We want to build a remote-controlled demolition machine: no cab, an operator standing well clear with a radio console, and an arm that carries a hydraulic breaker. The customers are hire companies that rent to demolition contractors working inside buildings. Their machines get a new operator every week, live in dust, rain and falling rubble, and are repaired in a yard, so worn joints must come apart with hand tools. We expect to sell 150 a year.

It has to drive through a 900 mm door opening, get over a 170 mm step, climb a 30-degree ramp and do at least 2 km/h. At work it must reach 3.2 m forward from its turning centre and 3.8 m up, in every direction without being moved. It carries tools up to 150 kg. The usual one is a 140 kg breaker that takes 25 to 45 L/min, and it has to be pressed on with 3 kN. Weight is 990 kg bare, 1,130 kg with the breaker, because of floors and goods lifts. Power is 15 kW from a 400 V, 32 A five-pole IEC 60309 site socket, with the cable dragging behind. If the radio drops out or someone hits a stop button on the machine, everything must stop, and stay stopped until it is reset.

Build cost should stay under 48,000 euros, with little money tied up in tooling. We're a normal machinery maker: welding, sheet metal, machining, gear cutting, painting and assembly in house. Around us are foundries, forges, plastics and rubber moulders, hardeners, electronics firms and the usual hydraulics dealers.

**Design reasoning**

**Narrow in the door, wide at work**

The brief pulls two ways. The machine must pass a 900 mm door, yet hold 150 kg nearly three metres out to the side. I take the arm as 190 kg with its centre 1.31 m from the slew axis when laid out, and the tool's centre at 2.93 m. Of the permitted 1,130 kg, about 790 kg is left as ballast in the carrier.

First I try plain tracks as wide as the door, which tip at 0.45 m. Tool and arm pull with 150 x 2.48 + 190 x 0.86 = 535 kg m, and the carrier holds with 790 x 0.45 = 356. It falls over. With feet 0.69 m out the sums are 454 against 545, and it stands. So it gets four folding legs, hinged on a cross beam at each end, and narrow tracks between them. Standing on its feet, the tracks hang 62 mm clear.

Each leg has a 63 mm cylinder. At 18 MPa it pushes 56 kN on a 94 mm lever, which gives 5.3 kN m, or 10.3 kN at a foot 510 mm from its pivot. Two feet that share the whole machine need 6.4 kN each. The leg's channel is too deep for the press brake, so it is folded as two angles and butt welded along the back.

**What turns and what stays**

If the whole body slewed, its rear end would sweep a radius of over 800 mm and the 400 V supply would need a slip ring. I turn only a small turret. Motor, pump, tank and switchgear stay in the fixed body, and a rotary union passes three oil lines and six 24 V ways. The hoods stay within about 405 mm of the axis.

The slewing ring is bought, with 90 internal teeth of module 4. An 18-tooth pinion on an orbital motor gives 5:1. Arm and tool have about 1,700 kg m2 at full reach; bringing them to 36 deg/s in one second takes 1.1 kN m, and the drive is rated at 2.5.

**The arm, joint by joint**

The sections are 590, 1,020 and 750 mm long, and the chisel's tip lies 1,164 mm beyond the wrist. Cylinders work every joint, because a lever and a pin are cheaper and tougher under blows than gears. At 18 MPa, at the worst angle:

- Shoulder, 80/40 mm, pulling: (150 x 2.76 + 190 x 1.15) x 9.81 = 6.2 kN m needed; 67.9 kN x 115 mm = 7.8 given.
- Elbow, 80/40, pushing: 4.6 needed, at least 6.2 given.
- Outer elbow, 70/40: 2.2 needed, 5.7 given.
- Tilt, 63/35, through rockers and a push link: 0.8 needed, 2.7 given.

Cast arms would look neater, but patterns for 150 machines a year work against the cost aim. I weld boxes from laser-cut S355 instead. The first arm has 8 mm sides and 10 mm strips. The first and third arms have their strips welded to both end bosses, so that the closed box carries the slew's twist. Bores are finished in line after welding.

A plain pin in a fork soon wears the fork, which is the dear part. I use expander pins of 42CrMo4, 35 and 40 mm, turned, hardened and ground. Bolts drive slit sleeves up their tapered ends and lock them, so only the bronze bushes wear. The elbow cylinder's eye sees 105.6 kN at the 21 MPa relief, over 40 x 50 mm: 53 MPa. Three rods lie where rubble falls, and get folded steel guards with acetal pads.

**Tracks that swallow rubble**

On a 30-degree ramp a 1,300 kg machine needs 6.4 kN, or 440 N m at each sprocket of 137.5 mm pitch radius. Orbital motors of 315 cm3 are rated at 650 N m here, so they drive directly and I save two reducers. Four rollers a side keep the belt off the skid rails. The idler leans on a die spring pressed in by 35 mm: 35 x 337 = 11.8 kN. The peak drive pulls 2 x 5.8 = 11.6 kN on it. Only a trapped lump should make it yield, by up to 15 mm, but the margin, under 2%, is less than such springs vary by.

**Power and oil**

A 38 cm3 pump at 1,450 rpm gives 55 L/min, enough for the breaker. At 18 MPa that would be 16.5 kW, so the pump has a power limiter. Motor, pump and a 25-litre tank stand on the belly plate and go in from below as one pack. The deck is welded on the bare tub and faced there, because the finished chassis is too large for our mill.

The hoods are thermoformed ABS. An injection mould would never pay at this number, and a one-sided form asks only for draft and large radii. Motors, pump, valves, ring, union, belts and switchgear are bought.

The supply cable hangs from a raised arm at the rear, with a clamp that takes its pull. Hoses run through rubber-lined guides on the arm's sides and cross the shoulder and elbow near their axes; beyond the couplings, the breaker's hoses hang free. Two contactors in series and a two-channel safety relay cut motor and valves when the radio or a stop button says so.

**Putting it together, and taking it apart**

After painting, the bushes are pressed in. Then come drive valves, cooler and tracks; union and manifold with their hoses; power pack; legs; slewing ring, cowls and turret; the arm from its base outward; slew motor and arm valve; the other hoses; and last hoods, rear panel, cabinet, covers and breaker. In the yard, the drive valves and filter come out through the side hatches, and the pump's ports are reached through a belly hatch.

**Against the brief**

- Door: met, 781 mm over the skirt screws with the legs folded.
- Step: to be tested. The leg beams clear it, 190 mm over the ground, but its edge lies as high as the idlers' axles, so the treads must grip it.
- Ramp: met for pull, 9.5 kN against 6.4. Grip is to be tested.
- Speed: met, 2.5 km/h: 48 rpm at the sprockets, which takes 2 x 15 of the pump's 55 L/min.
- Reach: met, 3.61 m forward with the shoulder at its lowest, 30 degrees, and 4.33 m up.
- Every direction: met. The low arm could hit the rear cover, so two switches keep the shoulder above 58 degrees within 55 degrees of the rear; that still leaves 3.41 m there.
- 150 kg tool: met at every joint. If the arm shares the overweight below and comes to 223 kg, the shoulder needs 6.6 of its 7.8 kN m. The pump's 55 L/min cover the breaker's 45.
- 3 kN feed: met into a wall at full reach, and against a ceiling 1.2 m ahead with the first arm at 73 degrees, where the shoulder needs about 5.5 kN m and has 12. Missed with the arm laid out level and the chisel raised by 30 degrees: the shoulder needs 6.0 kN m for the weight and 2.4 for the feed, and has 7.8. There the first arm must be raised to 45 degrees, which gives 67.9 kN x 144 mm = 9.8 kN m and still reaches 3.3 m.
- Weight: missed. I estimate about 1,300 kg with the breaker, to be weighed. The 170 kg too much is over half of what tub, leg beams and arms weigh, about 280 kg by their plates, so turret, track frames and body must get lighter too, all in thinner, dearer high-strength steel. What that saves, and whether its welds outlast the breaker's blows, is to be worked out. Can the buyer's floors and lifts bear what can't be saved?
- Supply: met in running at a full 400 V, with 29 A for the motor and about 1 A for the 24 V supply, of 32. A long site cable drops the voltage and raises the current, so the power limiter's setting for that is to be worked out. The starting surge is to be tested.
- Stop, reset, dust, rain and falling rubble: to be tested, the last above all on the 3 mm ABS hoods. The radio console still has to be chosen to match the receiver.
- Hand tools: met for the pins, which spanners free. A new bush takes about 28 kN to press in, so a screw puller must come with each machine, but it isn't in the model yet; an M16 screw gives this at 0.2 x 28 kN x 16 mm = 90 N m on a spanner.
- Cost: not costed. Plate work, formed hoods and direct track drives serve it, but parts and shop hours must be added up against the 48,000 euros before release.

Some spots are thin. If an operator pries with 14 kN and drags the machine on its feet, I estimate over 300 MPa beside the leg welds and at the beam necks, close to S355's yield; this is to be tested. A leg that gives way drops the machine, so leg sheet and necks are of S700MC, with 700 MPa yield: even a stress of 355 MPa leaves 700 / 355 = 2.0 against yield, where 1.5 is usual, and they weigh no more than in S355. That doesn't cover the beam plates, tub ends and leg collars they are welded to, which are S355: 300 MPa there would leave only 355 / 300 = 1.2. Their stress is to be worked out, and they must be thickened, or made of stronger steel to save weight, wherever it passes 355 / 1.5 = 237 MPa. Each neck is folded from 8 mm sheet as two channels and butt welded. The recoil spring's rate must be confirmed by its supplier: under 333 N/mm the peak drive moves the idler, and a stiffer spring is needed. There are no joint encoders, so the operator places the arm by eye. One need of safety is missed: on its tracks alone the machine falls over with the arm out, and nothing keeps an operator from doing this. Switches on legs and arm must let the arm out only with all four feet down, and hold them there. Which folded poses are safe on the tracks, on the ramp too, which switches can tell them, and how a foot that stands is told from one that hangs, is to be worked out. The model below still lacks these switches and the lighter plates, and both must be settled before it is released.

design.py (build123d, millimetres) builds the pieces and their assembly, and ends with product, the parts list, where each made piece names the folder of its shop programs. Its other words: bodies: what moves as one, the first standing still; joins: how the copies of a body hold; joints: a tree, each at 0 in the pose drawn; stops: copies that meet at the end of a range; loops: pins that close a linkage; couples: gears, screws, belts and cables; springs: their two ends; cables: drawn only; order: each copy with the way it comes from, and how far; show: about six seconds of the product at work; digs: goes into the ground; yearly: how many are made in a year; spec: the ratings, loads, sizes and flows of such a product; drives: what moves each axis; tools: tool points with their payload. Part 1 of 6:

FILE: design.py
"""Remote-controlled demolition robot: tracked carrier on four legs, slewing turret, three-part arm and breaker.

z is up, +y is forward, +x is the machine's right; the origin lies on the floor under the slew axis.
"""

import math
from collections import defaultdict, namedtuple
from contextlib import contextmanager
from functools import cache

from build123d import *


# ---------------------------------------------------------------- sizes: threads and fits

PITCH = {3: 0.5, 4: 0.7, 5: 0.8, 6: 1.0, 8: 1.25, 10: 1.5, 12: 1.75, 16: 2.0}
TAP_DRILL = {3: 2.5, 4: 3.3, 5: 4.2, 6: 5.0, 8: 6.8, 10: 8.5, 12: 10.2, 16: 14.0}
CLEAR = {3: 3.4, 4: 4.5, 5: 5.5, 6: 6.6, 8: 9, 10: 11, 12: 13.5, 16: 17}
WELD_GAP = 0.4  # a cut hole over the piece that is welded into it
LEAD_IN = 1
DRILL_POINT = 0.3  # in diameters
# Screws are class 10.9, and those of the pistons 12.9. Each screw without a lock nut, and each cylinder's gland, is set with thread locker.

# pivots: pins of tempered steel with a hardened skin, in pressed bronze bushes; all sizes by the pin's diameter
BUSH_D = {25: 30, 35: 42, 40: 48}
BOSS_D = {25: 40, 35: 60, 40: 70}
THRUST_D = {25: 38, 35: 52, 40: 60}
BUSH_L = {25: 25, 35: 30, 40: 40}
THRUST_T = 2
PIN_PLAY = 0.06
BUSH_GRIP = 0.08
BUSH_CLOSE = 0.06  # the bore is turned over size by what the press takes from it
PIN_PROUD = 0.5  # at each end
# Expander pins: each bolt and washer drives a slit sleeve up the pin's tapered end, which locks the pin in the fork without play; only the bushes turn.
SLEEVE_L, SLEEVE_WALL, SLEEVE_PROUD, SLEEVE_SLIT, PIN_TAPER = 20, 3, 2, 2, 1 / 4
WEB_T, WEB_GAP = 8, 26.5  # inner webs carry the long collars close beside a cylinder's eye
GREASE_D, GREASE_OFF = 3, 1  # the cross hole in each pin, and how far it lies off the middle
# Grease runs from it round a ring groove in an eye's bush, or the room between a boss's two, and along a spiral groove over the loaded side
GREASE_RING, GREASE_RING_DEPTH, GREASE_W, GREASE_DEPTH, GREASE_LEAD = 5, 1.2, 2, 0.8, 25
DIRT_STRETCH, DIRT_ROOM = 1, 8  # an O-ring round each bush's end shuts the side gap, and lets old grease out
PIN_THREAD = 24
PIN_HOLE = 36  # where a pin passes through a cut plate
WASHER_D, ROLLER_WASHER_D, WASHER_T = 56, 32, 6  # of wear plate: it bears on the sleeve alone, and carries the bolt's whole preload
BOSS_L = 119
# half widths across a joint, but for the eye's own, which is whole
EYE_W = 50
EYE_GAP = 25.5  # between the collars that take a cylinder's eye
FORK_GAP = 62  # between the collars that take a boss
NARROW, AXLE_W, WIDE, HITCH_W = 60, 69, 84, 96.5  # over the collars

# ---------------------------------------------------------------- sizes: undercarriage

TUB_X, TUB_T = 200, 6
TUB_REAR, TUB_FRONT, TUB_FLOOR = -800, 490, 150
TUB_RAKE, TUB_KNEE = 70, 285  # the ends rise from the floor over this length to this height, so that the tracks meet a stair first
LASH_X, LASH_T, LASH_R, LASH_HOLE = 150, 12, 27, 30  # two lashing eyes on each end
FENDER_Z, FENDER_T = 460, 4
DECK_Z, DECK_T, DECK_D, DECK_EAR = 620, 20, 540, 40  # round, with an ear for each screw of the cowls
DECK_RIB_Y, DECK_RIB_T, DECK_RIB_H = 164, 15, 60  # with the tub's sides they frame the slew ring's race
SCALLOP_W, SCALLOP_H = 40, 15  # they keep the tub's sides and their seams off the ring's threads
SEAT_DEPTH = 1  # the slew ring's pilot recesses
BELLY_REAR, BELLY_FRONT = TUB_REAR + TUB_RAKE + 4, TUB_FRONT - TUB_RAKE - 4
RAIL_W, RAIL_H = 25, 15
RAIL_X = TUB_X - TUB_T - RAIL_W / 2
BELLY_BOLTS = (-690, -420, -150, 120, 385)
NECK_W, NECK_H, NECK_WALL, NECK_R, NECK_Z = 180, 120, 8, 28, 360  # a box of two folded channels joins each leg beam to the tub
NECK_PROUD = 8
RIB_W, RIB_T = 65, 8  # above and below each neck, inside the tub
DOUBLER_T = 15
BEAM_OFF = 133  # from the tub's end to the middle of a leg beam
BEAM_GAP, BEAM_T, BEAM_TOP, BEAM_BOTTOM = 40, 12, 445, 252
BEAM_W = BEAM_GAP + BEAM_T
BEAM_COVER_BOLTS = [(x, z) for x in (-72, 72) for z in (315, 385)]
BEAM_PLUG = (0, 340)

TRACK_X, TRACK_W, TRACK_PITCH = 300, 180, 72
TRACK_IN, TRACK_OUT, TREAD_H, GUIDE_H = 130, 152, 16, 22
SPROCKET_Y, AXLE_Z, SPROCKET_TEETH, SPROCKET_T = -620, 230, 12, 20
TRACK_SPAN = 13 * TRACK_PITCH
IDLER_Y = SPROCKET_Y + TRACK_SPAN
TREAD_CROWN, TREAD_SWEEP = 15, 22  # each tread is a chevron
GUIDE_LUG_IN, GUIDE_LUG_OUT = 14, 26  # the two rows of guide lugs, from the belt's middle
ROLLER_D, ROLLER_WAIST, ROLLER_GAP, ROLLER_L = 90, 38, 28, 95  # two treads run on the unbroken belt, outside the lugs
ROLLER_PIN, ROLLER_DISH_D, ROLLER_DISH, V_RING_BACK = 25, 78, 11, 50  # its faces are dished, round a shoulder that backs the V-ring
ROLLER_Y = (-405, -190, -40, 125)  # the second stands behind the skirt's lobe; the others keep the belt off the skids
ROLLERS = [(y, AXLE_Z - TRACK_IN + ROLLER_D / 2) for y in ROLLER_Y]
IDLER_T, IDLER_HUB = 25, 81
IDLER_SPOKES, SPOKE_W, SPOKE_R, IDLER_RIM, IDLER_NAVE = 6, 16, 10, 18, 92
CHEEK_GAP, CHEEK_T, CHEEK_REAR, CHEEK_TOP, CHEEK_BOTTOM = 50, 8, -450, 310, 118
CHEEK_W = CHEEK_GAP + CHEEK_T
# Roof, ties, roller pins and skids make each track frame a box, and flange the four prongs of the idler's fork
ROOF_W, ROOF_T, ROOF_SLOT = 68, 5, 18
CHEEK_WINDOWS = [(-345, -250), (20, 65)]  # grit falls out of them
TIE_Y, TIE_Z, TIE_L = (-325, 12), 136, 60  # between the rollers
SKID_IN, SKID_OUT, SKID_T, SKID_RAMP, SKID_TIP = 44, 74, 6, 20, 42  # guards: only a lump between two rollers lifts the belt onto these flat rails
STUB_Y, STUB_Z = (-385, -235, 195), 255
TENSION_Y, TENSION_L, YOKE_Y, YOKE_T, YOKE_PLAY, BLOCK_T = -96, 90, 135, 6, 1, 20
SLIDE_L, SLIDE_H, SLIDE_PLAY, IDLER_BACK, IDLER_OUT = 70, 56, 0.6, 25, 15  # the yoke's blocks slide in the cheeks, this far back and out
SLIDE_LIP, SLIDE_NECK = 12, CHEEK_T + 2 * YOKE_PLAY  # their lips reach behind the cheeks, so that both cheeks take a side load
# The tension screw pushes the yoke through a captive ISO 10243 die spring, extra heavy, 63 x 203, 337 N/mm. It holds 11.8 kN, more than twice the track's peak pull, and gives way to rubble
SPRING_D, SPRING_BORE, SPRING_FREE, SPRING_L, RECOIL = 63, 38, 203, 168, 15
PLUNGER_D, PLUNGER_HEAD, PLUNGER_STEM, PLUNGER_THREAD, DIMPLE_D, DIMPLE = 60, 16, 25, 47, 16.5, 5
PLUNGER_Y, PLUNGER_L = YOKE_Y - SPRING_L - PLUNGER_HEAD, PLUNGER_HEAD + SPRING_L + BLOCK_T
V_RING_W = 7
SKIRT_X, SKIRT_T, SKIRT_BOTTOM, SKIRT_TOP = 380, 3, 140, 314
SKIRT_BOLTS = [(-385, 235), (-20, 235), (215, 235)]
SKIRT_LOBE = (ROLLER_Y[1], 160)
SKIRT_NOTCHES, NOTCH_W, NOTCH_H = (-310, -40, 70, 180, 290), 36, 10  # along its lower edge
SKIRT_HATCH, HATCH_SCREWS = (75, 230), [(-42, 0), (42, 0)]  # grit is hosed off the recoil spring through it
TRACK_MOTOR_D, TRACK_MOTOR_PCD, TRACK_FLANGE_T, SPROCKET_PCD, SPROCKET_BORE = 120, 146, 14, 96, 60
HUB_CAP_D, HUB_CAP_H, HUB_CAP_WALL, HUB_DISH_D, HUB_DISH = 150, 40, 6, 118, 1.5

# legs, in the plane of their beam: x outward, then up
LEG_PIVOT, LEG_ANCHOR = (180, 370), (180, 492)
LEG_DROP, LEG_SWING = 39, 110  # the back's slope as it stands; the swing from there to upright
LEG_W, LEG_T, LEG_BEND, LEG_BACK = 74, 5, 10, 172
LEG_PUSH = (471, 86)  # the cylinder's lower pin, along and above the leg
FOOT_X, FOOT_H, FOOT_D, SOLE_T = 690, 42, 130, 12

# ---------------------------------------------------------------- sizes: body

BODY_X, WALL_T, WALL_TOP = 365, 4, 568
REAR_Y, BOX_FRONT, BOX_TOP, SHELF_T = -805, -445, 830, 6
NOSE_CUT = BODY_X - TUB_X  # the front corners are cut at 45 degrees
WALL_FLANGE_X = 255
PANEL_BOLTS = [(x, z) for x in (-275, 275) for z in (500, 635, 780)]
GRILLE_X, GRILLE_W, GRILLE_Z = 80, 116, (552, 646)
FRAME_X, FRAME_Z, FRAME_DEPTH, FRAME_T = 200, (462, 742), 45, 6
INLET, INLET_TURN, INLET_OUT = (232, 712), 130, 28  # an elbow gland lays the cable along the panel, ahead of the rear legs' swing
SIDE_HATCH, SIDE_HATCH_T = (-732, -480, 476, 756), 3  # the drive valves, their coils and hoses, and the filter come out through these
SIDE_HATCH_SCREWS = [(y, z) for y in (SIDE_HATCH[0] - 15, SIDE_HATCH[1] + 15) for z in (500, 732)]
STOP_BUTTON, RESET_BUTTON, ANTENNA = (-560, 796), (-620, 796), (-680, 796)  # on the left wall
CABLE_ARM_BOLTS, CABLE_ARM_Z, CABLE_ARM_T = [(-78, 0), (78, 0)], 785, 10
CABLE_ARM_D, CABLE_ARM_BEND, CABLE_ARM_RISE = 30, 75, 20
CABLE_ARM_FEEDS = (60, 440)
CABLE_LIFT = 44  # of the cable over the arm's tube
CLAMP_AT, CLAMP_L, CLAMP_H, CLAMP_SCREW = 360, 25, 19, 21  # the strain relief on the cable arm
COWL_T, COWL_BEND, COWL_SLOPE, COWL_LEAF, COWL_INSET, COWL_SEAM = 2.5, 4, 40, 76, 62, 40
COWL_SCREWS = {which: [(x * s, y * way) for s in (-1, 1) for x, y in ((130, 262), (262, 130))] for which, way in (("rear", -1), ("front", 1))}
COWL_EDGE_SCREWS, COWL_EDGE_DOWN = {"rear": (-400, 10), "front": (280,)}, 52  # along each side, and down its slope
COVER_X, COVER_T, COVER_BEND = 362, 2.5, 22
COVER_FOOT = BOX_TOP + 0.3
COVER_SECTION = [(BOX_FRONT, COVER_FOOT), (BOX_FRONT - 10, 985), (REAR_Y + 12, 1035), (REAR_Y, COVER_FOOT)]
COVER_SCREWS = [(-745, 850), (-505, 850)]

# inside the body
BUFFER_H, BEARER_T, FOOT_T, SHAFT_HEIGHT = 25, 15, 15, 132
MOTOR_Z, MOTOR_FACE, MOTOR_L, BELL_L, PUMP_L = TUB_FLOOR + BUFFER_H + BEARER_T + SHAFT_HEIGHT, -135, 410, 115, 190
MOTOR_FEET = [(x, MOTOR_FACE - y) for x in (-108, 108) for y in (89, 267)]  # IEC 132M feet, 216 x 178, with plain 12 mm holes
MOTOR_BUFFERS = [(x, y) for x, _ in MOTOR_FEET[::2] for y in (-432, -40)]  # on two bearers, evenly about the centre of mass of motor and pump
MOTOR_PCD, MOTOR_SPIGOT, MOTOR_FLANGE_T, MOTOR_SHAFT = 265, 230, 16, 38  # IEC FF265 flange, with plain 14.5 mm holes
PUMP_BOLTS, PUMP_PILOT, PUMP_SHAFT, PUMP_KEY = [(-73, 0), (73, 0)], 101.6, 7 / 8 * IN, IN / 4  # SAE B two-bolt face and keyed shaft
PUMP_Y, PUMP_INLET_X, PUMP_INLET_BACK = MOTOR_FACE + BELL_L + PUMP_L - 20, -135, 25  # its ports; the inlet is an elbow that looks to the rear
COUPLING_Z, COUPLING_HUB, COUPLING_SPIDER, COUPLING_D = 15, 35, 20, 65  # jaw coupling, size 28
BELLY_HATCH = (-140, 140, 5, 135)
BELLY_HATCH_BOLTS = [(x, y) for x in (-153, 153) for y in (20, 120)]
MANIFOLD_X, MANIFOLD_D, MANIFOLD_Z, MANIFOLD_BOLTS = 80, 70, (510, 605), [(-55, 588), (55, 588)]
TANK_X, TANK_REAR, TANK_FRONT, TANK_TOP, TANK_T, TANK_FLOOR_T, TANK_LID_T = 160, 195, 405, 560, 3, 6, 10
TANK_BOLTS = [(x, TANK_REAR - 20) for x in (-145, -110, 110, 145)]
RETURN_AT, BREATHER_AT, SENSOR_AT = (75, 342), (-30, 350), (-110, 350)
BREATHER_D, SENSOR_D = 22, 16  # ISO 9974 ports, 1.5 mm pitch
SIGHT_AT, SIGHT_D, SIGHT_WINDOW = (0, 505), 40, 70  # the oil's level is read through a window in the tub's front
# The spin-on return filter hangs on the bulkhead behind the right side hatch. Oil is pumped in from its drum at the coupling on its head, through the filter, with the machine at rest.
FILTER_AT, FILTER_HEAD, FILTER_CAN_D, FILTER_CAN_L, FILTER_PORT_Y, FILTER_PORT_Z = (290, 705), 70, 96, 145, -495, 20
FILTER_BOLTS = [(FILTER_AT[0], FILTER_AT[1] + z) for z in (-25, 25)]
DRAIN_AT, CASE_DRAIN, CASE_DRAIN_BORE = (0, 300), (-120, 455), 12
SUCTION_AT, SUCTION_D, SUCTION_WALL, SUCTION_OUT, SUCTION_GRIP, BEAD = (-63, 190), 40, 3, 65, 35, 1
SUCTION_TURN = 85  # the suction hose turns through a half circle behind this, so that the pump is free on its buffers
RETURN_BOLTS = [(RETURN_AT[0], RETURN_AT[1] + y) for y in (-46, 46)]
COOLER_Y, COOLER_X, COOLER_FOOT, FAN_Z = -794, 170, (222, -754), 615
VALVE_AT = (298, -580)
VALVE_BOLTS = [(-30, -85), (30, -85), (-30, 85), (30, 85)]
CABINET_X, CABINET_Y, CABINET_D, CABINET_H, CABINET_T, RIM_W, RIM_T = 280, -625, 140, 125, 2, 20, 6
CABINET_LIFT, LID_GAP = 10, 1.6  # its rubber buffers; the washers that stop the lid on its foam
CABINET_BOLTS = [(x, y) for x in (-200, 200) for y in (-120, 120)]
LID_SCREWS = [spot for s in (-1, 1) for spot in [(x, s * (CABINET_D + 13)) for x in range(-240, 241, 160)] + [(s * (CABINET_X + 13), y) for y in (-70, 70)]]
EARTH_STUDS = {"tray": (255, 112), "underside": (190, 20), "lid": (130, 115), "bulkhead": (190, 790)}
# name: places on the cabinet's floor, width, depth, height
SWITCHGEAR = {"Isolator": ([(235, -30)], 54, 90, 85), "Contactor": ([(174, -30), (119, -30)], 45, 84, 95), "Soft starter": ([(37, -30)], 100, 120, 100),
              "Power supply": ([(-53, -30)], 60, 110, 90), "Receiver": ([(-190, 70)], 110, 50, 35), "Safety relay": ([(-262, 58)], 22.5, 90, 100)}
ISOLATOR_KNOB, ISOLATOR_HOLE = (-30, 55), 105
BOARD_AT, BOARD_L, BOARD_W, BOARD_T, BOARD_LIFT = (-175, -50), 160, 100, 1.6, 10
BOARD_HOLES = [(x, y) for x in (-75, 75) for y in (-45, 45)]
CABINET_GLANDS = {32: [(218, 76), (100, 76)], 20: [(45, 78), (0, 78), (-45, 78), (-90, 78), (-112, 35)]}
GLAND_PAIR = 3.5  # each small gland has a two-hole sealing insert, and a lead this far to each side of its middle

# ---------------------------------------------------------------- sizes: turret

SLEW = -16
RING_OUT, RING_RACE, RING_H, RING_STEP = 510, 440, 44, 6
RING_PCD_IN, RING_PCD_OUT, RING_BOLTS, RING_SINK = 402, 480, 16, 11
RING_HATCH = 45  # in the turret plate: the inner ring's screws and its teeth are reached through it as the turret turns
DECK_SEAT, PLATE_SEAT = (RING_RACE - 1.6, RING_PCD_IN - 60), (RING_OUT + 0.4, RING_RACE - 20)  # outer and inner diameters
MODULE, RING_TEETH, PINION_TEETH, PINION_W, BACKLASH = 4, 90, 18, 54, 0.3
PINION_BEARING = 8  # ahead of the shoulder cylinder's pin
PINION_AT = polar(MODULE * (RING_TEETH - PINION_TEETH) / 2, PINION_BEARING)
PINION_Z, PINION_BORE = DECK_Z + 4, 32
PINION_RECESS, PINION_SINK, PINION_FILLET = 46, 11, 0.6  # for the washer and screw that hold it on the shaft
SPLINES, SPLINE_D, SPLINE_W = 8, 38, 6  # ISO 14 spline 8 x 32 x 38
SPLINE_SLOT, SPLINE_TOOTH, SPLINE_TIP_PLAY = SPLINE_W + 0.06, SPLINE_W - 0.07, 0.4  # its flanks are H11/d10, so that the ground bore alone centres the pinion
PLATE_Z, PLATE_T, PLATE_D = DECK_Z + RING_H + RING_STEP - 2 * SEAT_DEPTH, 20, 700
PLATE_TOP, PLATE_REAR = PLATE_Z + PLATE_T, -275
PLATE_WINDOW_R, PLATE_WINDOW_W, PLATE_WINDOWS = 300, 64, [(19, 41), (139, 143)]  # under the hoods; the cowls' screws are reached through them
SLEW_PILOT, SLEW_FLANGE_T, SLEW_BOLTS = 101.6, 16, [(0, -73), (0, 73)]  # SAE B two-bolt face
SLEW_BRAKE_D, SLEW_MOTOR_D, SLEW_MOTOR_L, SLEW_PORTS = 110, 90, 255, (145, 175)
UNION_D, UNION_PCD, SPINDLE_D, SPINDLE_FLATS = 120, 146, 76, 60
ARM_VALVE_BOLTS = [(x, y) for x in (-285, -135) for y in (-135, 135)]
PASTE_PUMP_AT = (215, -145)
PASTE_PUMP_BOLTS = [(PASTE_PUMP_AT[0] + x, PASTE_PUMP_AT[1] + y) for x, y in ((-8, -52), (42, 32))]
LUG_T, LUG_FOOT = 15, 215  # the lugs reach over the slew ring
LUG_WEB_GAP = SPINDLE_FLATS / 2 + 3
HOOD_R, HOOD_SLOT, HOOD_BOTTOM, HOOD_BELT, HOOD_TOP, HOOD_T = 385, 117, 700, 795, 1018, 3
HOOD_REAR, HOOD_REAR_R, HOOD_FRONT_R, HOOD_EDGE_R, HOOD_BELT_R = -292, 255, 270, 50, 40
HOOD_TUCK, HOOD_LEAN = 17, 8  # below the belt and above it
HOOD_FALL, HOOD_DIP = 3, 5  # of the top: outward and forward
HOOD_DRAFT = 3  # of the rear wall
HOOD_FACETS = (0, 60)  # the flat faces that are screwed down; the second takes the lamp
HOOD_SCREW_DOWN, HOOD_SCREW_X = 72, 35
HOOD_STAY = -60  # where the rear corner is screwed down
# Two inductive switches keep the lowered arm out of the rear cover: one looks down at a groove in the deck, one through the left lug at the first arm's heel
SWITCH_D, SWITCH_L, SWITCH_PLUG, SWITCH_GAP = 18, {"Slew": 80, "Shoulder": 45}, 12, 3
SLEW_SWITCH_R, SLEW_SWITCH_BEARING, REAR_SECTOR, MARK_W, MARK_DEPTH = 120, 150, 55, 28, 8  # the groove lies under it this far to each side of the rear
REAR_MARK = [SLEW_SWITCH_BEARING + 180 + angle for angle in (-REAR_SECTOR, REAR_SECTOR)]
HEEL_SWITCH_R, HEEL_SWITCH_BEARING, HEEL_R, SAFE_SHOULDER = 70, 215, 82, 58  # the heel covers it from this shoulder angle upward
LAMP_UP, LAMP_WINDOW, LAMP_PCD, LAMP_SCREW = 68, 25, 44, 40
BEZEL_W, BEZEL_T, BEZEL_BORE = 100, 2, 76

# ---------------------------------------------------------------- sizes: arm
# Each link is drawn with x from its own pivot to the next, y toward its back and z across.

SHOULDER, SHOULDER_ANCHOR = (165, 825), (-19, 853)  # on the turret: forward, up
ARM1_L, ARM1_LUG, ARM1_TOE = 590, (635, 110), (5, -105)
ARM2_L, ARM2_PUSH, ARM2_ANCHOR = 1020, (146, -28), (380, -92)
ARM3_L, ARM3_HEEL, ARM3_ANCHOR, ARM3_ROCKER = 750, (130, -109), (0, 110), (645, 0)
ROCKER_L, ROCKER_PUSH, ROCKER_T = 270, (174, 63), 15
LINK_L, LINK_T, LINK_GAP = 190, 12, 34
HITCH_L, HITCH_LOCK, HITCH_T = 190, (105, -78), 15
# each link's angle to the one before it: as it stands, least, most
ANGLES = {"shoulder": (73, 30, 140), "elbow": (-42, -138, -20), "outer elbow": (-83, -110, 12), "tilt": (84, -30, 120)}
HEEL_END = HEEL_SWITCH_BEARING - SAFE_SHOULDER
ARM_T, FLANGE_T, FLANGE_BEND = 8, 6, 14
ARM1_FLANGE_T, ARM1_WAIST, ARM1_CREST = 10, (470, -28), (510, 85)  # the first arm is deepest below the elbow, where its moment is largest
VENT_D = 8  # in each closed box
ARM2_T = 12  # its open forks take the slew's side load
LIFTING_EYE, LIFTING_HOLE = (300, 100), 28  # on the second arm, over the centre of mass of the folded machine
ROCKER_TIE, ROCKER_TIE_W, ROCKER_TIE_T, ROCKER_TIE_SLOPE = (166, 13), 70, 25, -22  # joins the two rockers beside the cylinder's pin
ARM1_GAP, SLIM_GAP = 50, 47  # half the room between the side plates of the first and third arms; the shoulder barrel's head sinks between the first's
ARM1_BEVEL = 3  # its bosses stand little proud, and are welded in bevelled holes
GUIDE_T, GUIDE_OUT, GUIDE_W, GUIDE_R = 8, 54, 44, 22
LINER_T, LINER_LIP = 1.5, 3  # the hoses slide on rubber
ARM1_GUIDE, ARM2_GUIDES, COUPLING_AT = (270, 2), [(290, 18), (560, 18)], (790, 8)
ARM2_BACK = [(947, 45), (330, 73), (80, 51)]
SHIELD_X, SHIELD_L, SHIELD_W, SHIELD_T, SHIELD_SEAT = 830, 190, 132, 3, 25
SHIELD_SCREWS = [(0, -30), (0, 30)]
ADAPTER_T, ADAPTER_DROP, ADAPTER_BASE_T, ADAPTER_L, ADAPTER_W = 12, 135, 15, 310, 284
ADAPTER_BOLTS = [(x, y) for x in (-122, 122) for y in (-125, -42, 42, 125)]  # head and socket stand clear of the hooks' fillets
HOOK_GAP, HOOK_PLAY = HITCH_W - ADAPTER_T, 0.3
# The hooks clear the hitch by 3 mm a side, whatever their welds pull. Only the cone seats, which stand proud inside them, and the lock collars guide the adapter sideways:
# the seats slide in their holes and are welded last, on a mandrel that sets their width, and the collars are faced after welding
SEAT_PROUD, HOOK_SIDE_PLAY = 2.5, 0.5
LOCK_COLLAR_D = (76, 56)  # its cone leads a seat in from 4 mm aside
# Two cones on the lock pin are bolted into seats that lie a little off it: they draw the hooks this way, tight against both collars
LOCK_DRAW, LOCK_OFFSET, CONE_SEAT_D, CONE_TAPER, CONE_L, CONE_TAKE_UP = 45, 0.5, 40, 1 / 2, 14, 2
BREAKER_L, NOSE_L, CHISEL_D, CHISEL_OUT, CHISEL_TRAVEL = 565, 85, 50, 360, 15

# cylinders by bore: rod and tube diameters, pin
BORES = {63: (35, 75, 35), 70: (40, 80, 40), 80: (40, 90, 40)}
# The 70 and 80 barrels are turned from thick tube, which leaves a head over the gland's thread and the rod end's port
HEAD_D, HEAD_L, HEAD_TAPER = {63: 75, 70: 86, 80: 96}, 52, 12
EYE_R, EYE_FLAT = 35, 36
CAP_T, CAP_SPIGOT = 8, 8
ROOT_FACE, CAP_BEVEL = 1, 3  # barrel and cap form a V that is welded through the whole wall, on the spigot as backing
PISTON_L, PISTON_NOSE, PISTON_SEAT, PISTON_SINK = 36, 6, 8, 16.5
GLAND_L, GLAND_IN = 42, {63: 30, 70: 38, 80: 38}  # in all, and inside the barrel
GLAND_THREAD_Z, GLAND_PITCH, RUN_OUT, RUN_OUT_R = 17, 1.5, 3, 0.8  # where the thread begins; its run-out grooves, rounded in a head
SPANNER_HOLE, SPANNER_PCD = 5, {63: 61, 70: 59, 80: 64}
THREAD_OVER, MOUTH_CONE = 4, 2.5  # the gland's thread over the bore: the seals pass clear of its crests, and a cone leads them in
ROD_PORT, PORT_RELIEF, PORT_RELIEF_W, PORT_RAMP = 2, 1, 9, 2  # ahead of the gland; it opens in a ramped undercut, so that the piston's seal never meets its edge
SEAL_CORD, SEAL_DEPTH, SEAL_W = 3, 2.5, 4.15
WIPER_Z, WIPER_DEPTH, WIPER_LIP, WIPER_H = 35.5, 4, 2, 7.5  # the wiper snaps into a groove behind a lip
GLAND_SEAL_Z, GLAND_SEAL_W, BACK_UP_T = 5, 5.4, 1.4  # the static O-ring between gland and barrel; a back-up ring shuts the gap on its dry side
BACK_UP_Z = GLAND_SEAL_Z + GLAND_SEAL_W - BACK_UP_T
PISTON_SEAL_W, PISTON_SEAL_DEPTH = 4.2, 5.5  # ISO 7425-1 groove, in the middle of the piston
PISTON_SEAL_Z = (PISTON_L - PISTON_SEAL_W) / 2
ROD_SEAL_Z, ROD_SEAL_W, ROD_SEAL_DEPTH = 25.4, 6.3, 4  # ISO 5597 groove for a U-cup
TAPE_T, LAND_PLAY = 1.5, 0.4  # guide tapes keep the iron this far off bore and rod, on the diameter
PISTON_TAPE_W, PISTON_TAPES, ROD_TAPE_W, ROD_TAPES = 5.6, (8, 22.4), 9.7, (2, 13.7)
SEAT_CORD, SEAT_GROOVE, SEAT_W, SEAT_Z = 2, 1.5, 2.65, 3  # the seal between rod and piston
ROD_BEVEL, ROD_PILOT, ROD_PILOT_L = 40, 10, 3  # the rod is coned at this angle down to its pilot in the eye, and the weld fills its whole section
ROD_PLAY, ROD_THREAD, PORT_D, PORT_OFF = 0.1, 32, 8, 4
GUARD_L, GUARD_W, GUARD_T, GUARD_SEAT_T, GUARD_SCREW = 375, 50, 2.5, 18, 12
GUARD_SEAT_W, GUARD_SEAT_L, GUARD_SEAT_R = 45, 22, 2  # a slice of flat bar: it lifts the guard and its pads over the barrel's head
GUARD_STRAP_L, GUARD_STRAP_T = 150, 6  # welded on the guard's neck, it reaches well into the trough
PAD_L, PAD_T, PAD_SCREW = 20, 4, 34  # acetal pads under the free end hand a blow on to the barrel
# name: bore, shortest length between the pins, stroke
CYLINDERS = {"Shoulder": (80, 476.2, 304.2), "Elbow": (80, 458.6, 254.6), "Outer elbow": (70, 493, 297), "Tilt": (63, 484.3, 301.8), "Leg": (63, 358.5, 189.5)}
PRESSURE, RELIEF, ROD_SPEED = 18, 21, 70  # MPa, MPa, mm/s

# ---------------------------------------------------------------- sketching

Eye = namedtuple("Eye", "x y r")


def polar(r, angle, origin=(0, 0)):
    return origin[0] + r * math.cos(math.radians(angle)), origin[1] + r * math.sin(math.radians(angle))


def heading(a, b):
    return math.degrees(math.atan2(b[1] - a[1], b[0] - a[0]))


def circle_of(d, count, first=0):
    return [polar(d / 2, first + 360 * k / count) for k in range(count)]


def grid(xs, ys):
    return [(x, y) for x in xs for y in ys]


def both(v):
    return -v, v


def outline(*nodes):
    """A face from corners (x, y), rounded corners (x, y, r) and eyes, which the edge wraps round."""
    if sum(a[0] * b[1] - b[0] * a[1] for a, b in zip(nodes, nodes[1:] + nodes[:1])) < -1e-6:
        nodes = nodes[::-1]
    wrap = [n.r if isinstance(n, Eye) else 0 for n in nodes]
    ways = [heading(a, b) + math.degrees(math.asin((ra - rb) / math.dist(a[:2], b[:2])))
            for a, b, ra, rb in zip(nodes, nodes[1:] + nodes[:1], wrap, wrap[1:] + wrap[:1])]
    turns = []
    for k, n in enumerate(nodes):
        way, turn = ways[k - 1], (ways[k] - ways[k - 1] + 180) % 360 - 180
        if wrap[k]:
            turns.append([polar(n.r, way - 90 + turn % 360 * f, n) for f in (0, 0.5, 1)])
        elif len(n) > 2 and n[2]:
            side = math.copysign(90, turn)
            centre = polar(n[2], way + side, polar(-n[2] * math.tan(math.radians(abs(turn) / 2)), way, n))
            turns.append([polar(n[2], way - side + turn * f, centre) for f in (0, 0.5, 1)])
        else:
            turns.append([tuple(n[:2])])
    edges = []
    for here, after in zip(turns, turns[1:] + turns[:1]):
        if len(here) == 3:
            edges.append(Edge.make_three_point_arc(*here))
        if math.dist(here[-1], after[0]) > 1e-6:
            edges.append(Edge.make_line(here[-1], after[0]))
    return Face(Wire(edges))


def oblong(x0, x1, y0, y1, r=0):
    return outline((x0, y0, r), (x1, y0, r), (x1, y1, r), (x0, y1, r))


def slot(a, b, width):
    return outline(Eye(*a, width / 2), Eye(*b, width / 2))


def disc(d, x=0, y=0):
    return Face(Wire.make_circle(d / 2, Plane((x, y, 0))))


def arc_slot(r, first, last, width):
    """A slot with round ends along an arc about the origin."""
    middle, (a, b) = (first + last) / 2, [polar(r, angle) for angle in (first, last)]
    outer, inner = [[polar(radius, angle) for angle in (first, middle, last)] for radius in (r + width / 2, r - width / 2)]
    return Face(Wire([Edge.make_three_point_arc(*outer), Edge.make_three_point_arc(outer[2], polar(width / 2, last + 90, b), inner[2]),
                      Edge.make_three_point_arc(*inner[::-1]), Edge.make_three_point_arc(inner[0], polar(width / 2, first - 90, a), outer[0])]))


def mirrored(*nodes):
    """An outline that is symmetric about the y axis, from its right half."""
    return outline(*nodes, *[Eye(-n.x, n.y, n.r) if isinstance(n, Eye) else (-n[0], *n[1:]) for n in nodes[::-1]])


def strip(points, t, r):
    """The section of bent sheet: one face runs through the points, the metal lies to their left, r is the inner radius."""
    ways = [heading(a, b) for a, b in zip(points, points[1:])]
    near, far = [], []
    for p, a, b in zip(points, ways[:1] + ways, ways + ways[-1:]):
        turn = (b - a + 180) % 360 - 180
        radii = (0, 0) if abs(turn) < 1e-6 else (r + t, r) if turn > 0 else (r, r + t)
        near.append((*p, radii[0]))
        far.append((*polar(t / math.cos(math.radians(turn / 2)), a + turn / 2 + 90, p), radii[1]))
    return outline(*near, *far[::-1])


def side(x):
    """Sketch plane seen from the right: its x is the machine's y, its y is up."""
    return Plane((x, 0, 0), (0, 1, 0), (1, 0, 0))


def end(y):
    """Sketch plane seen from the rear: its x is the machine's x, its y is up."""
    return Plane((0, y, 0), (1, 0, 0), (0, -1, 0))


def level(z):
    return Plane.XY.offset(z)


# ---------------------------------------------------------------- features, called inside BuildPart


def pad(faces, depth, plane=Plane.XY, mode=Mode.ADD):
    extrude([plane * f for face in (faces if isinstance(faces, list) else [faces]) for f in face.faces()], depth, dir=plane.z_dir, mode=mode)


def pocket(faces, depth, plane=Plane.XY):
    pad(faces, depth, plane, Mode.SUBTRACT)


def holes(points, d, depth, plane=Plane.XY):
    pocket([disc(d, *p[:2]) for p in points], depth, plane)


def spun(points, plane=Plane.XY, mode=Mode.ADD):
    """Revolves a profile of (diameter, z) about the plane's normal."""
    revolve(plane * (Plane.XZ * outline(*[(p[0] / 2, *p[1:]) for p in points])), Axis(plane.origin, plane.z_dir), mode=mode)


def tapped(points, d, depth, plane, drilled=None):
    """Blind tapped holes that run from the plane along its normal."""
    core, drilled = TAP_DRILL[d], drilled or depth + 3 * PITCH[d]
    for p in points:
        spun([(0, 0), (d, 0), (d, depth), (core, depth), (core, drilled), (0, drilled + DRILL_POINT * core)],
             Plane(plane.from_local_coords((*p, 0)), plane.x_dir, plane.z_dir), Mode.SUBTRACT)


def flange(a, b, t, r, angle, face, plane=Plane.XY):
    """Folds a flange down from the edge a to b of a sheet that lies left of it. The face is drawn with x along the edge and y outward."""
    along = Vector(*polar(1, heading(a, b)))
    out = along.cross(Vector(0, 0, 1))
    edge = Vector(*a)
    root = Face(Wire.make_polygon([edge, edge + along * math.dist(a, b), edge + along * math.dist(a, b) + Vector(0, 0, t), edge + Vector(0, 0, t)]))
    axis = Axis(edge - Vector(0, 0, r), along)
    leaf = Solid.extrude(Plane(edge + Vector(0, 0, t), along, (0, 0, -1)) * face, Vector(0, 0, -t))
    add([plane * Solid.revolve(root, angle, axis), plane * leaf.rotate(axis, angle)])


# ---------------------------------------------------------------- pivots


def sleeve(outer, inner, length):
    """The profile of a turned sleeve with all four edges chamfered."""
    c = LEAD_IN
    return [(inner + 2 * c, 0), (outer - 2 * c, 0), (outer, c), (outer, length - c), (outer - 2 * c, length), (inner + 2 * c, length), (inner, length - c), (inner, c)]


def pin_taper(d):
    """The diameter at a pin's end, and the length of its taper."""
    tip = d - 2 * SLEEVE_WALL + (SLEEVE_PROUD - PIN_PROUD) * PIN_TAPER
    return tip, (d - PIN_PLAY - tip) / PIN_TAPER


@cache
def make_pin(d, half):
    """For a fork of this half width. Grease goes in through the bolt at its top end, and out at the cross hole in its middle."""
    shank, length, (tip, taper) = d - PIN_PLAY, 2 * (half + PIN_PROUD), pin_taper(d)
    with BuildPart() as p:
        spun([(0, 0), (tip, 0), (shank, taper), (shank, length - taper), (tip, length), (0, length)])
        tapped([(0, 0)], 12, PIN_THREAD, Plane.XY)
        tapped([(0, 0)], 12, PIN_THREAD, -level(length), length / 2)
        holes([(0, length / 2 + GREASE_OFF)], GREASE_D, d, side(0))
    return p.part


@cache
def make_end_washer(d, screw):
    with BuildPart() as p:
        pad(disc(d), WASHER_T)
        holes([(0, 0)], CLEAR[screw], WASHER_T)
    return p.part


@cache
def make_collar(pin, length):
    """Welded into a side plate and bored in line; the pin lies in it."""
    with BuildPart() as p:
        spun(sleeve(BOSS_D[pin], pin, length))
    return p.part


@cache
def make_boss(pin, length):
    """Welded through both side plates and bored in line; it takes two flanged bushes."""
    with BuildPart() as p:
        spun(sleeve(BOSS_D[pin], BUSH_D[pin], length))
    return p.part


@cache
def make_bush(pin, flanged):
    """Flanged bushes take the thrust at a boss's ends; a cylinder's eye has a plain one."""
    seat, length = BUSH_D[pin] + BUSH_GRIP, BUSH_L[pin] + THRUST_T if flanged else EYE_W
    head = [(seat, length - THRUST_T), (THRUST_D[pin], length - THRUST_T), (THRUST_D[pin], length)] if flanged else [(seat, length)]
    bore = pin + BUSH_CLOSE
    with BuildPart() as p:
        spun([(bore + 1, 0), (seat - 1, 0), (seat, 1.5), *head, (bore + 1, length), (bore, length - 0.5), (bore, 0.5)])
        if not flanged:
            spun(groove(pin - 1, pin + 2 * GREASE_RING_DEPTH, (length - GREASE_RING) / 2, GREASE_RING), mode=Mode.SUBTRACT)
        section = Plane.XZ * oblong(pin / 2 - 0.5, pin / 2 + GREASE_DEPTH, 0, GREASE_W)
        turn = sweep(section, Edge.make_helix(GREASE_LEAD, GREASE_LEAD, pin / 2), is_frenet=True, mode=Mode.PRIVATE)
        for z in range(-GREASE_LEAD // 2, length, GREASE_LEAD):
            add(Pos(0, 0, z) * turn, mode=Mode.SUBTRACT)
    return p.part


def seat(pin):
    return BOSS_D[pin] + WELD_GAP


def height_at(x, a, b):
    """The point at x on the line through a and b."""
    return x, a[1] + (b[1] - a[1]) * (x - a[0]) / (b[0] - a[0])


# ---------------------------------------------------------------- cylinders


def gland_place(name):
    """From the barrel's foot to the gland's inner face."""
    return CAP_SPIGOT + CYLINDERS[name][2] + PISTON_L


def barrel_length(name):
    return gland_place(name) + GLAND_IN[CYLINDERS[name][0]]


def rod_length(name):
    return CYLINDERS[name][1] - 2 * EYE_FLAT - CAP_T - CAP_SPIGOT - PISTON_L + PISTON_SEAT


def ports(name):
    """Where the two ports lie on a barrel, and which way they look. The shoulder's barrel sinks between the first arm's sides, and has both on its back."""
    bore, (x, y) = CYLINDERS[name][0], (0, 1) if name == "Shoulder" else (1, 0)
    tube_r, head_r = BORES[bore][1] / 2, HEAD_D[bore] / 2
    return [((0, tube_r, CAP_SPIGOT + PORT_OFF), (0, 1, 0)), ((head_r * x, head_r * y, gland_place(name) - ROD_PORT), (x, y, 0))]


def port_relief(name):
    """The undercut at the rod end's port, from the mouth inward."""
    bore, port, half = CYLINDERS[name][0], gland_place(name) - ROD_PORT, PORT_RELIEF_W / 2
    return [(bore, port + half + PORT_RAMP), (bore + 2 * PORT_RELIEF, port + half), (bore + 2 * PORT_RELIEF, port - half), (bore, port - half - PORT_RAMP)]


def head_taper(name):
    """The cone from the tube up to the head, where a barrel has one."""
    bore, top = CYLINDERS[name][0], barrel_length(name) - HEAD_L
    tube, head = BORES[bore][1], HEAD_D[bore]
    return [(tube, top - HEAD_TAPER), (head, top)] if head > tube else []


def mouth_floor(name):
    """The inner end of the thread's run-out."""
    return gland_place(name) + GLAND_THREAD_Z - RUN_OUT


@cache
def make_barrel(name):
    bore, length, taper, deep = CYLINDERS[name][0], barrel_length(name), head_taper(name), mouth_floor(name)
    tube, thread = BORES[bore][1], bore + THREAD_OVER
    with BuildPart() as p:
        spun([(bore, 0), (bore + 2 * ROOT_FACE, 0), (tube, CAP_BEVEL), *taper, (HEAD_D[bore], length), (thread + 1, length), (thread, length - 0.5),
              (thread, deep, RUN_OUT_R if taper else 0), (thread - 1.6, deep), (bore, deep - MOUTH_CONE), *port_relief(name)])
        for spot, way in ports(name):
            holes([(0, 0)], PORT_D, 10, Plane(spot, z_dir=-Vector(way)))
    return p.part


@cache
def make_cap(bore):
    tube = BORES[bore][1]
    with BuildPart() as p:
        spun([(0, 0), (tube - 2, 0), (tube, 1), (tube, CAP_T - CAP_BEVEL), (bore + 2 * ROOT_FACE, CAP_T), (bore - 0.3, CAP_T),
              (bore - 0.3, CAP_T + CAP_SPIGOT - 1), (bore - 2.3, CAP_T + CAP_SPIGOT), (0, CAP_T + CAP_SPIGOT)])
    return p.part


def groove(d, floor, z, width=SEAL_W):
    return [(d, z), (floor, z), (floor, z + width), (d, z + width)]


def piston_grooves(bore):
    """Floor diameter, place and width of each groove."""
    first, second = [(bore - 2 * TAPE_T, z, PISTON_TAPE_W) for z in PISTON_TAPES]
    return [first, (bore - 2 * PISTON_SEAL_DEPTH, PISTON_SEAL_Z, PISTON_SEAL_W), second]


def rod_grooves(rod):
    return [*[(rod + 2 * TAPE_T, z, ROD_TAPE_W) for z in ROD_TAPES], (rod + 2 * ROD_SEAL_DEPTH, ROD_SEAL_Z, ROD_SEAL_W), (rod + 2 * WIPER_DEPTH, WIPER_Z, SEAL_W)]


@cache
def make_piston(bore):
    land, nose, rod = bore - LAND_PLAY, bore - 6, BORES[bore][0]
    with BuildPart() as p:
        spun([(25, 0), (nose, 0), (nose, PISTON_NOSE), (land - 1, PISTON_NOSE), (land, PISTON_NOSE + 0.5),
              (land, PISTON_L - PISTON_NOSE - 0.5), (land - 1, PISTON_L - PISTON_NOSE), (nose, PISTON_L - PISTON_NOSE), (nose, PISTON_L),
              (rod + 2, PISTON_L), (rod, PISTON_L - 1), (rod, PISTON_L - PISTON_SEAT), (CLEAR[16], PISTON_L - PISTON_SEAT), (CLEAR[16], PISTON_SINK), (25, PISTON_SINK)])
        for sizes in piston_grooves(bore):
            spun(groove(bore, *sizes), mode=Mode.SUBTRACT)
    return p.part


def spanner_holes(bore):
    return circle_of(SPANNER_PCD[bore], 2)


@cache
def make_gland(bore):
    rod, head, neck = BORES[bore][0], HEAD_D[bore], GLAND_IN[bore]
    pilot, land, lip, top = bore - 0.1, rod + LAND_PLAY, rod + 2 * (WIPER_DEPTH - WIPER_LIP), GLAND_L
    with BuildPart() as p:
        spun([(land, 0), (pilot - 2, 0), (pilot, 1), *groove(pilot, bore - 2 * SEAL_DEPTH, GLAND_SEAL_Z, GLAND_SEAL_W), (pilot, GLAND_THREAD_Z - 2),
              (bore + THREAD_OVER, GLAND_THREAD_Z), (bore + THREAD_OVER, neck - RUN_OUT), (pilot - 0.4, neck - RUN_OUT), (pilot - 0.4, neck), (head, neck), (head, top - 1), (head - 2, top),
              (lip, top), (lip, WIPER_Z), (land, WIPER_Z)])
        for sizes in rod_grooves(rod):
            spun(groove(rod, *sizes), mode=Mode.SUBTRACT)
        for spot in spanner_holes(bore):
            spun([(0, 0), (SPANNER_HOLE, 0), (SPANNER_HOLE, 6), (0, 6 + DRILL_POINT * SPANNER_HOLE)], -Plane((*spot, top)), Mode.SUBTRACT)
    return p.part

def rod_cone(d):
    """The diameter at the root of the weld to the eye, and the length of the cone."""
    root = ROD_PILOT + 2 * ROOT_FACE
    return root, (d - ROD_PLAY - root) / 2 * math.tan(math.radians(ROD_BEVEL))


@cache
def make_rod(name):
    d, length = BORES[CYLINDERS[name][0]][0], rod_length(name)
    skin, pilot, (root, cone) = d - ROD_PLAY, ROD_PILOT - ROD_PLAY, rod_cone(d)
    with BuildPart() as p:
        spun([(0, 0), (skin - 1.5, 0), (skin, 2), *groove(skin, d - 2 * SEAT_GROOVE, SEAT_Z, SEAT_W), (skin, length - cone), (root, length),
              (pilot, length), (pilot, length + ROD_PILOT_L - 0.5), (pilot - 1, length + ROD_PILOT_L), (0, length + ROD_PILOT_L)])
        tapped([(0, 0)], 16, ROD_THREAD, Plane.XY)
    return p.part


@cache
def make_eye_blank():
    with BuildPart() as p:
        pad(outline(Eye(0, 0, EYE_R), (24, -EYE_R), (EYE_FLAT, -23), (EYE_FLAT, 23), (24, EYE_R)), EYE_W)
    return p.part


@cache
def make_eye(pin):
    with BuildPart() as p:
        add(make_eye_blank())
        bore, room, floor = BUSH_D[pin], BUSH_D[pin] + DIRT_ROOM, EYE_W - THRUST_T
        spun([(0, 0), (room, 0), (room, THRUST_T), (bore, THRUST_T), (bore, floor - 0.5), (bore + 1, floor), (room, floor), (room, EYE_W), (0, EYE_W)], mode=Mode.SUBTRACT)
        socket = ROD_PILOT + WELD_GAP
        spun([(0, 0), (socket, 0), (socket, ROD_PILOT_L), (0, ROD_PILOT_L + DRILL_POINT * socket)], Plane((EYE_FLAT, 0, EYE_W / 2), z_dir=(-1, 0, 0)), Mode.SUBTRACT)
    return p.part


@cache
def make_guard_seat():
    with BuildPart() as p:
        pad(oblong(*both(GUARD_SEAT_W / 2), *both(GUARD_SEAT_L / 2), GUARD_SEAT_R), GUARD_SEAT_T)
        holes(grid(both(GUARD_SCREW), [0]), 8, GUARD_SEAT_T)
    return p.part


PAD_Y = 2 + PAD_L / 2 - GUARD_L
PAD_SCREWS = grid(both(PAD_SCREW), [PAD_Y])


@cache
def make_rod_guard():
    """A trough that is screwed to the rod's eye and slides over the barrel."""
    with BuildPart() as p:
        web, neck = GUARD_W - GUARD_T - 4, 68
        pad(mirrored((web, -GUARD_L), (web, 4 - neck), (web - 4, 4 - neck), (24, -20), (24, 12, 5)), GUARD_T)
        for a, b in (((web, -GUARD_L), (web, -neck)), ((-web, -neck), (-web, -GUARD_L))):
            flange(a, b, GUARD_T, 4, 90, outline((0, 0), (GUARD_L - neck, 0), (GUARD_L - neck, 26, 8), (0, 26, 8)))
        holes(grid(both(GUARD_SCREW), [0]), CLEAR[8], GUARD_T)
        holes(PAD_SCREWS, CLEAR[5], GUARD_T)
    return p.part


@cache
def make_guard_strap():
    with BuildPart() as p:
        pad(mirrored((40, -GUARD_STRAP_L, 12), (40, -68, 20), (23, -20, 20), (23, 11, 3)), GUARD_STRAP_T)
        holes(grid(both(GUARD_SCREW), [0]), CLEAR[8], GUARD_STRAP_T)
    return p.part


@cache
def make_guard_pad():
    with BuildPart() as p:
        pad(oblong(*both(PAD_SCREW + 7), PAD_Y - PAD_L / 2, PAD_Y + PAD_L / 2, 3), PAD_T)
        holes(PAD_SCREWS, CLEAR[5], PAD_T)
    return p.part


# ---------------------------------------------------------------- chassis

TUB_IN = TUB_X - TUB_T
SPROCKET, IDLER = (SPROCKET_Y, AXLE_Z), (IDLER_Y, AXLE_Z)
TRACK_MOTOR_BOLTS = circle_of(TRACK_MOTOR_PCD, 4, 45)


def tub_end_run(top):
    """An end's outer face: inward from the end, and up."""
    return [(0, top), (0, TUB_KNEE), (TUB_RAKE, TUB_FLOOR)]


@cache
def make_tub_side():
    _, knee, foot = tub_end_run(0)
    inside = [polar(TUB_T, heading(knee, foot) + 90, spot) for spot in (knee, foot)]
    (_, bend), (_, rake) = height_at(TUB_T, *inside), height_at(TUB_FLOOR, *[spot[::-1] for spot in inside])
    rear, front, top, deck = TUB_REAR + TUB_T, TUB_FRONT - TUB_T, DECK_Z - DECK_T, DECK_RIB_Y + DECK_RIB_T + 6
    with BuildPart() as p:
        pad(outline((TUB_REAR + rake, TUB_FLOOR), (TUB_FRONT - rake, TUB_FLOOR), (front, bend, FLANGE_BEND), (front, 545), (deck + 55, 545), (deck, top),
                    (-deck, top), (-330, FENDER_Z), (rear, FENDER_Z), (rear, bend, FLANGE_BEND)), TUB_T)
        holes([SPROCKET], TRACK_MOTOR_D + 2, TUB_T)
        holes([(SPROCKET_Y + y, AXLE_Z + z) for y, z in TRACK_MOTOR_BOLTS], CLEAR[12], TUB_T)
        pocket([slot((y - 20, 515), (y + 20, 515), 70) for y in both(90)], TUB_T)  # hand holes
        under_ring = [y for x, y in circle_of(RING_PCD_IN, RING_BOLTS) if x > TUB_IN - SCALLOP_H]
        pocket([oblong(y - SCALLOP_W / 2, y + SCALLOP_W / 2, top - SCALLOP_H, top + SCALLOP_H, 10) for y in under_ring], TUB_T)
    return p.part


def neck_face(more=0):
    return oblong(*both(NECK_W / 2 + more), NECK_Z - NECK_H / 2 - more, NECK_Z + NECK_H / 2 + more, NECK_R + more)


@cache
def make_tub_end(top):
    """Its outer face lies at y = 0 and looks toward -y."""
    with BuildPart() as p:
        pad(strip(tub_end_run(top), TUB_T, FLANGE_BEND), 2 * TUB_X, side(-TUB_X))
        pocket(neck_face(WELD_GAP / 2), TUB_T, end(TUB_T))
        if top > SIGHT_AT[1]:
            holes([SIGHT_AT], SIGHT_WINDOW, TUB_T, end(TUB_T))
    return p.part


NECK_L = BEAM_OFF - BEAM_GAP + TUB_T + 2 * NECK_PROUD


@cache
def make_neck_half():
    """Two of these channels are butt welded along the middle of the neck's top and bottom."""
    with BuildPart() as p:
        pad(strip([(0, -NECK_H / 2), (NECK_W / 2, -NECK_H / 2), (NECK_W / 2, NECK_H / 2), (0, NECK_H / 2)], NECK_WALL, NECK_R - NECK_WALL), NECK_L)
    return p.part


@cache
def make_neck_rib():
    """Leads the leg beam's moment from the tub's end into its sides."""
    with BuildPart() as p:
        pad(oblong(*both(TUB_IN), 0, RIB_W), RIB_T)
    return p.part


@cache
def make_lashing_eye():
    """It stands out toward -y."""
    with BuildPart() as p:
        pad(outline((45, 0), (-45, 0), Eye(0, -LASH_R, LASH_R)), LASH_T)
        holes([(0, -LASH_R)], LASH_HOLE, LASH_T)
    return p.part


@cache
def make_beam_plate(kind):
    with BuildPart() as p:
        pad(mirrored((110, BEAM_BOTTOM, 40), Eye(*LEG_PIVOT, 44), Eye(*LEG_ANCHOR, 42), (122, BEAM_TOP, 20)), BEAM_T)
        holes([(s * x, z) for s in (-1, 1) for x, z in (LEG_PIVOT, LEG_ANCHOR)], seat(35), BEAM_T)
        if kind == "inner":
            pocket(neck_face(WELD_GAP / 2), BEAM_T)
        elif kind == "front":
            pocket(slot((-22, 350), (22, 350), 70), BEAM_T)  # hand hole
            holes(BEAM_COVER_BOLTS, 8, BEAM_T)
        else:
            holes([(0, 402)], 30, BEAM_T)
            holes([BEAM_PLUG], 12, BEAM_T)
    return p.part


@cache
def make_beam_flange():
    with BuildPart() as p:
        pad(oblong(*both(100), *both(BEAM_GAP)), FLANGE_T)
    return p.part


@cache
def make_beam_cover():
    with BuildPart() as p:
        pad(oblong(-98, 98, 295, 405, 30), WALL_T)
        holes(BEAM_COVER_BOLTS, CLEAR[8], WALL_T)
    return p.part


RAIL_L = BELLY_FRONT - BELLY_REAR - 10


@cache
def make_rail():
    with BuildPart() as p:
        pad(oblong(*both(RAIL_W / 2), BELLY_REAR + 5, BELLY_REAR + 5 + RAIL_L), RAIL_H)
        holes(grid([0], BELLY_BOLTS), 10, RAIL_H)
    return p.part


@cache
def make_motor_doubler():
    with BuildPart() as p:
        pad(oblong(-76, 76, -64, 76, 8), DOUBLER_T)
        pocket(outline(Eye(0, 0, TRACK_MOTOR_D / 2 + 1), (-22, -70), (22, -70)), DOUBLER_T)
        holes(TRACK_MOTOR_BOLTS, 12, DOUBLER_T)
    return p.part


@cache
def make_deck_blank():
    with BuildPart() as p:
        pad(disc(DECK_D), DECK_T)
        pad([slot([c * 0.8 for c in spot], spot, DECK_EAR) for spots in COWL_SCREWS.values() for spot in spots], DECK_T)
        holes([(0, 0)], UNION_D + 2, DECK_T)
        holes(COWL_SCREWS["rear"] + COWL_SCREWS["front"], 8, DECK_T)
    return p.part


@cache
def make_deck():
    """Its seat is faced, and the ring's threads are cut, after it is welded on the tub."""
    with BuildPart() as p:
        add(make_deck_blank())
        pocket(disc(DECK_SEAT[0]) - disc(DECK_SEAT[1]), SEAT_DEPTH, level(DECK_T - SEAT_DEPTH))
        holes(circle_of(RING_PCD_IN, RING_BOLTS), 12, DECK_T)
        holes(circle_of(UNION_PCD, 4, 45), 10, DECK_T)
        pocket(arc_slot(SLEW_SWITCH_R, *REAR_MARK, MARK_W), MARK_DEPTH, level(DECK_T - MARK_DEPTH))
    return p.part


@cache
def make_deck_rib():
    with BuildPart() as p:
        pad(oblong(*both(TUB_IN), -DECK_RIB_H, 0), DECK_RIB_T)
    return p.part


@cache
def make_belly_plate():
    with BuildPart() as p:
        pad(oblong(*both(TUB_X), BELLY_REAR, BELLY_FRONT, 10), TUB_T)
        holes(grid(both(RAIL_X), BELLY_BOLTS) + MOTOR_BUFFERS + TANK_BOLTS, CLEAR[10], TUB_T)
        pocket(oblong(*BELLY_HATCH, 20), TUB_T)
        holes(BELLY_HATCH_BOLTS, 8, TUB_T)
        holes([DRAIN_AT], 30, TUB_T)
        pocket([slot((x, -690), (x, -580), 14) for x in range(-120, 121, 30)], TUB_T)  # the motor's air comes in here
    return p.part


@cache
def make_belly_hatch():
    """The pump's ports and hose clips are reached through it"""
    left, right, rear, front = BELLY_HATCH
    with BuildPart() as p:
        pad(oblong(left - 25, right + 25, rear - 12, front + 12, 12), WALL_T)
        holes(BELLY_HATCH_BOLTS, CLEAR[8], WALL_T)
    return p.part


@cache
def make_motor_bearer():
    spots = [(0, y) for x, y in MOTOR_FEET + MOTOR_BUFFERS if x > 0]
    with BuildPart() as p:
        pad(slot(min(spots), max(spots), 50), BEARER_T)
        holes(spots, 10, BEARER_T)
    return p.part


# ---------------------------------------------------------------- track frames


def hatch_opening():
    return oblong(-28, 28, -40, 40, 10)


SKID_KNEES = (IDLER_Y - 10, CHEEK_BOTTOM), (CHEEK_REAR + 40, CHEEK_BOTTOM)
SKID_RUN = [polar(SKID_TIP, SKID_RAMP, SKID_KNEES[0]), *SKID_KNEES, polar(SKID_TIP, 180 - SKID_RAMP, SKID_KNEES[1])]
FORK_NOSE = Eye(IDLER_Y + 10, AXLE_Z, CHEEK_TOP - AXLE_Z)


@cache
def make_track_cheek():
    front, rear = SKID_RUN[0], SKID_RUN[-1]
    with BuildPart() as p:
        pad(outline(front, *[(*knee, FLANGE_BEND) for knee in SKID_KNEES], rear, (rear[0], CHEEK_TOP, 15), FORK_NOSE), CHEEK_T)
        holes(ROLLERS, seat(ROLLER_PIN), CHEEK_T)
        pocket(oblong(IDLER_Y - SLIDE_L / 2 - IDLER_BACK - 10, IDLER_Y + 120, *[AXLE_Z + z for z in both((SLIDE_H + SLIDE_PLAY) / 2)], 12), CHEEK_T)
        pocket(oblong(TENSION_Y - 74, TENSION_Y - 2, AXLE_Z - 12, AXLE_Z + 58, 12), CHEEK_T)  # a spanner reaches the tension screw here
        pocket(Pos(*SKIRT_HATCH) * hatch_opening(), CHEEK_T)
        pocket([slot((a, 170), (b, 170), 44) for a, b in CHEEK_WINDOWS], CHEEK_T)
    return p.part


@cache
def make_track_skid(hand):
    """Welded under a cheek; the rollers stand in its notch."""
    with BuildPart() as p:
        pad(strip(SKID_RUN, SKID_T, FLANGE_BEND), SKID_OUT - SKID_IN, level(SKID_IN))
        pocket(oblong(CHEEK_REAR - 10, ROLLER_Y[-1] + ROLLER_D / 2, 0, CHEEK_GAP, 4), SKID_TIP + SKID_T, end(CHEEK_BOTTOM + SKID_TIP))
        if hand == "left":
            mirror(about=Plane.XY, mode=Mode.REPLACE)
    return p.part


@cache
def make_track_tie():
    """Its horns lead a side load gently into the cheeks."""
    with BuildPart() as p:
        pad(mirrored((CHEEK_GAP, 0), (CHEEK_GAP, TIE_L), (CHEEK_GAP - 6, TIE_L), (CHEEK_GAP - 24, TIE_L / 2, 30)), ROOF_T)
    return p.part


@cache
def make_track_roof():
    with BuildPart() as p:
        pad(oblong(*both(ROOF_W), CHEEK_REAR + 16, FORK_NOSE.x, 8), ROOF_T)
        pocket(oblong(*both(ROOF_SLOT), IDLER_Y - TRACK_IN - 10, IDLER_Y + 50, ROOF_SLOT - 2), ROOF_T)
    return p.part


STUB_L = TRACK_X - CHEEK_W - TUB_X


@cache
def make_track_stub():
    with BuildPart() as p:
        pad(oblong(-50, 50, -40, 40, 10), STUB_L)
        pocket(oblong(-44, 44, -34, 34, 4), STUB_L)
    return p.part


@cache
def make_tension_block():
    with BuildPart() as p:
        pad(oblong(*both(CHEEK_GAP), -35, 35), BLOCK_T)
        holes([(0, 0)], 16, BLOCK_T)
    return p.part


YOKE_GAP = CHEEK_GAP - YOKE_PLAY - YOKE_T


@cache
def make_yoke_arm():
    with BuildPart() as p:
        pad(outline((YOKE_Y - IDLER_Y - 8, -32), Eye(0, 0, 40), (YOKE_Y - IDLER_Y - 8, 32)), YOKE_T)
        holes([(0, 0)], PIN_HOLE, YOKE_T)
    return p.part
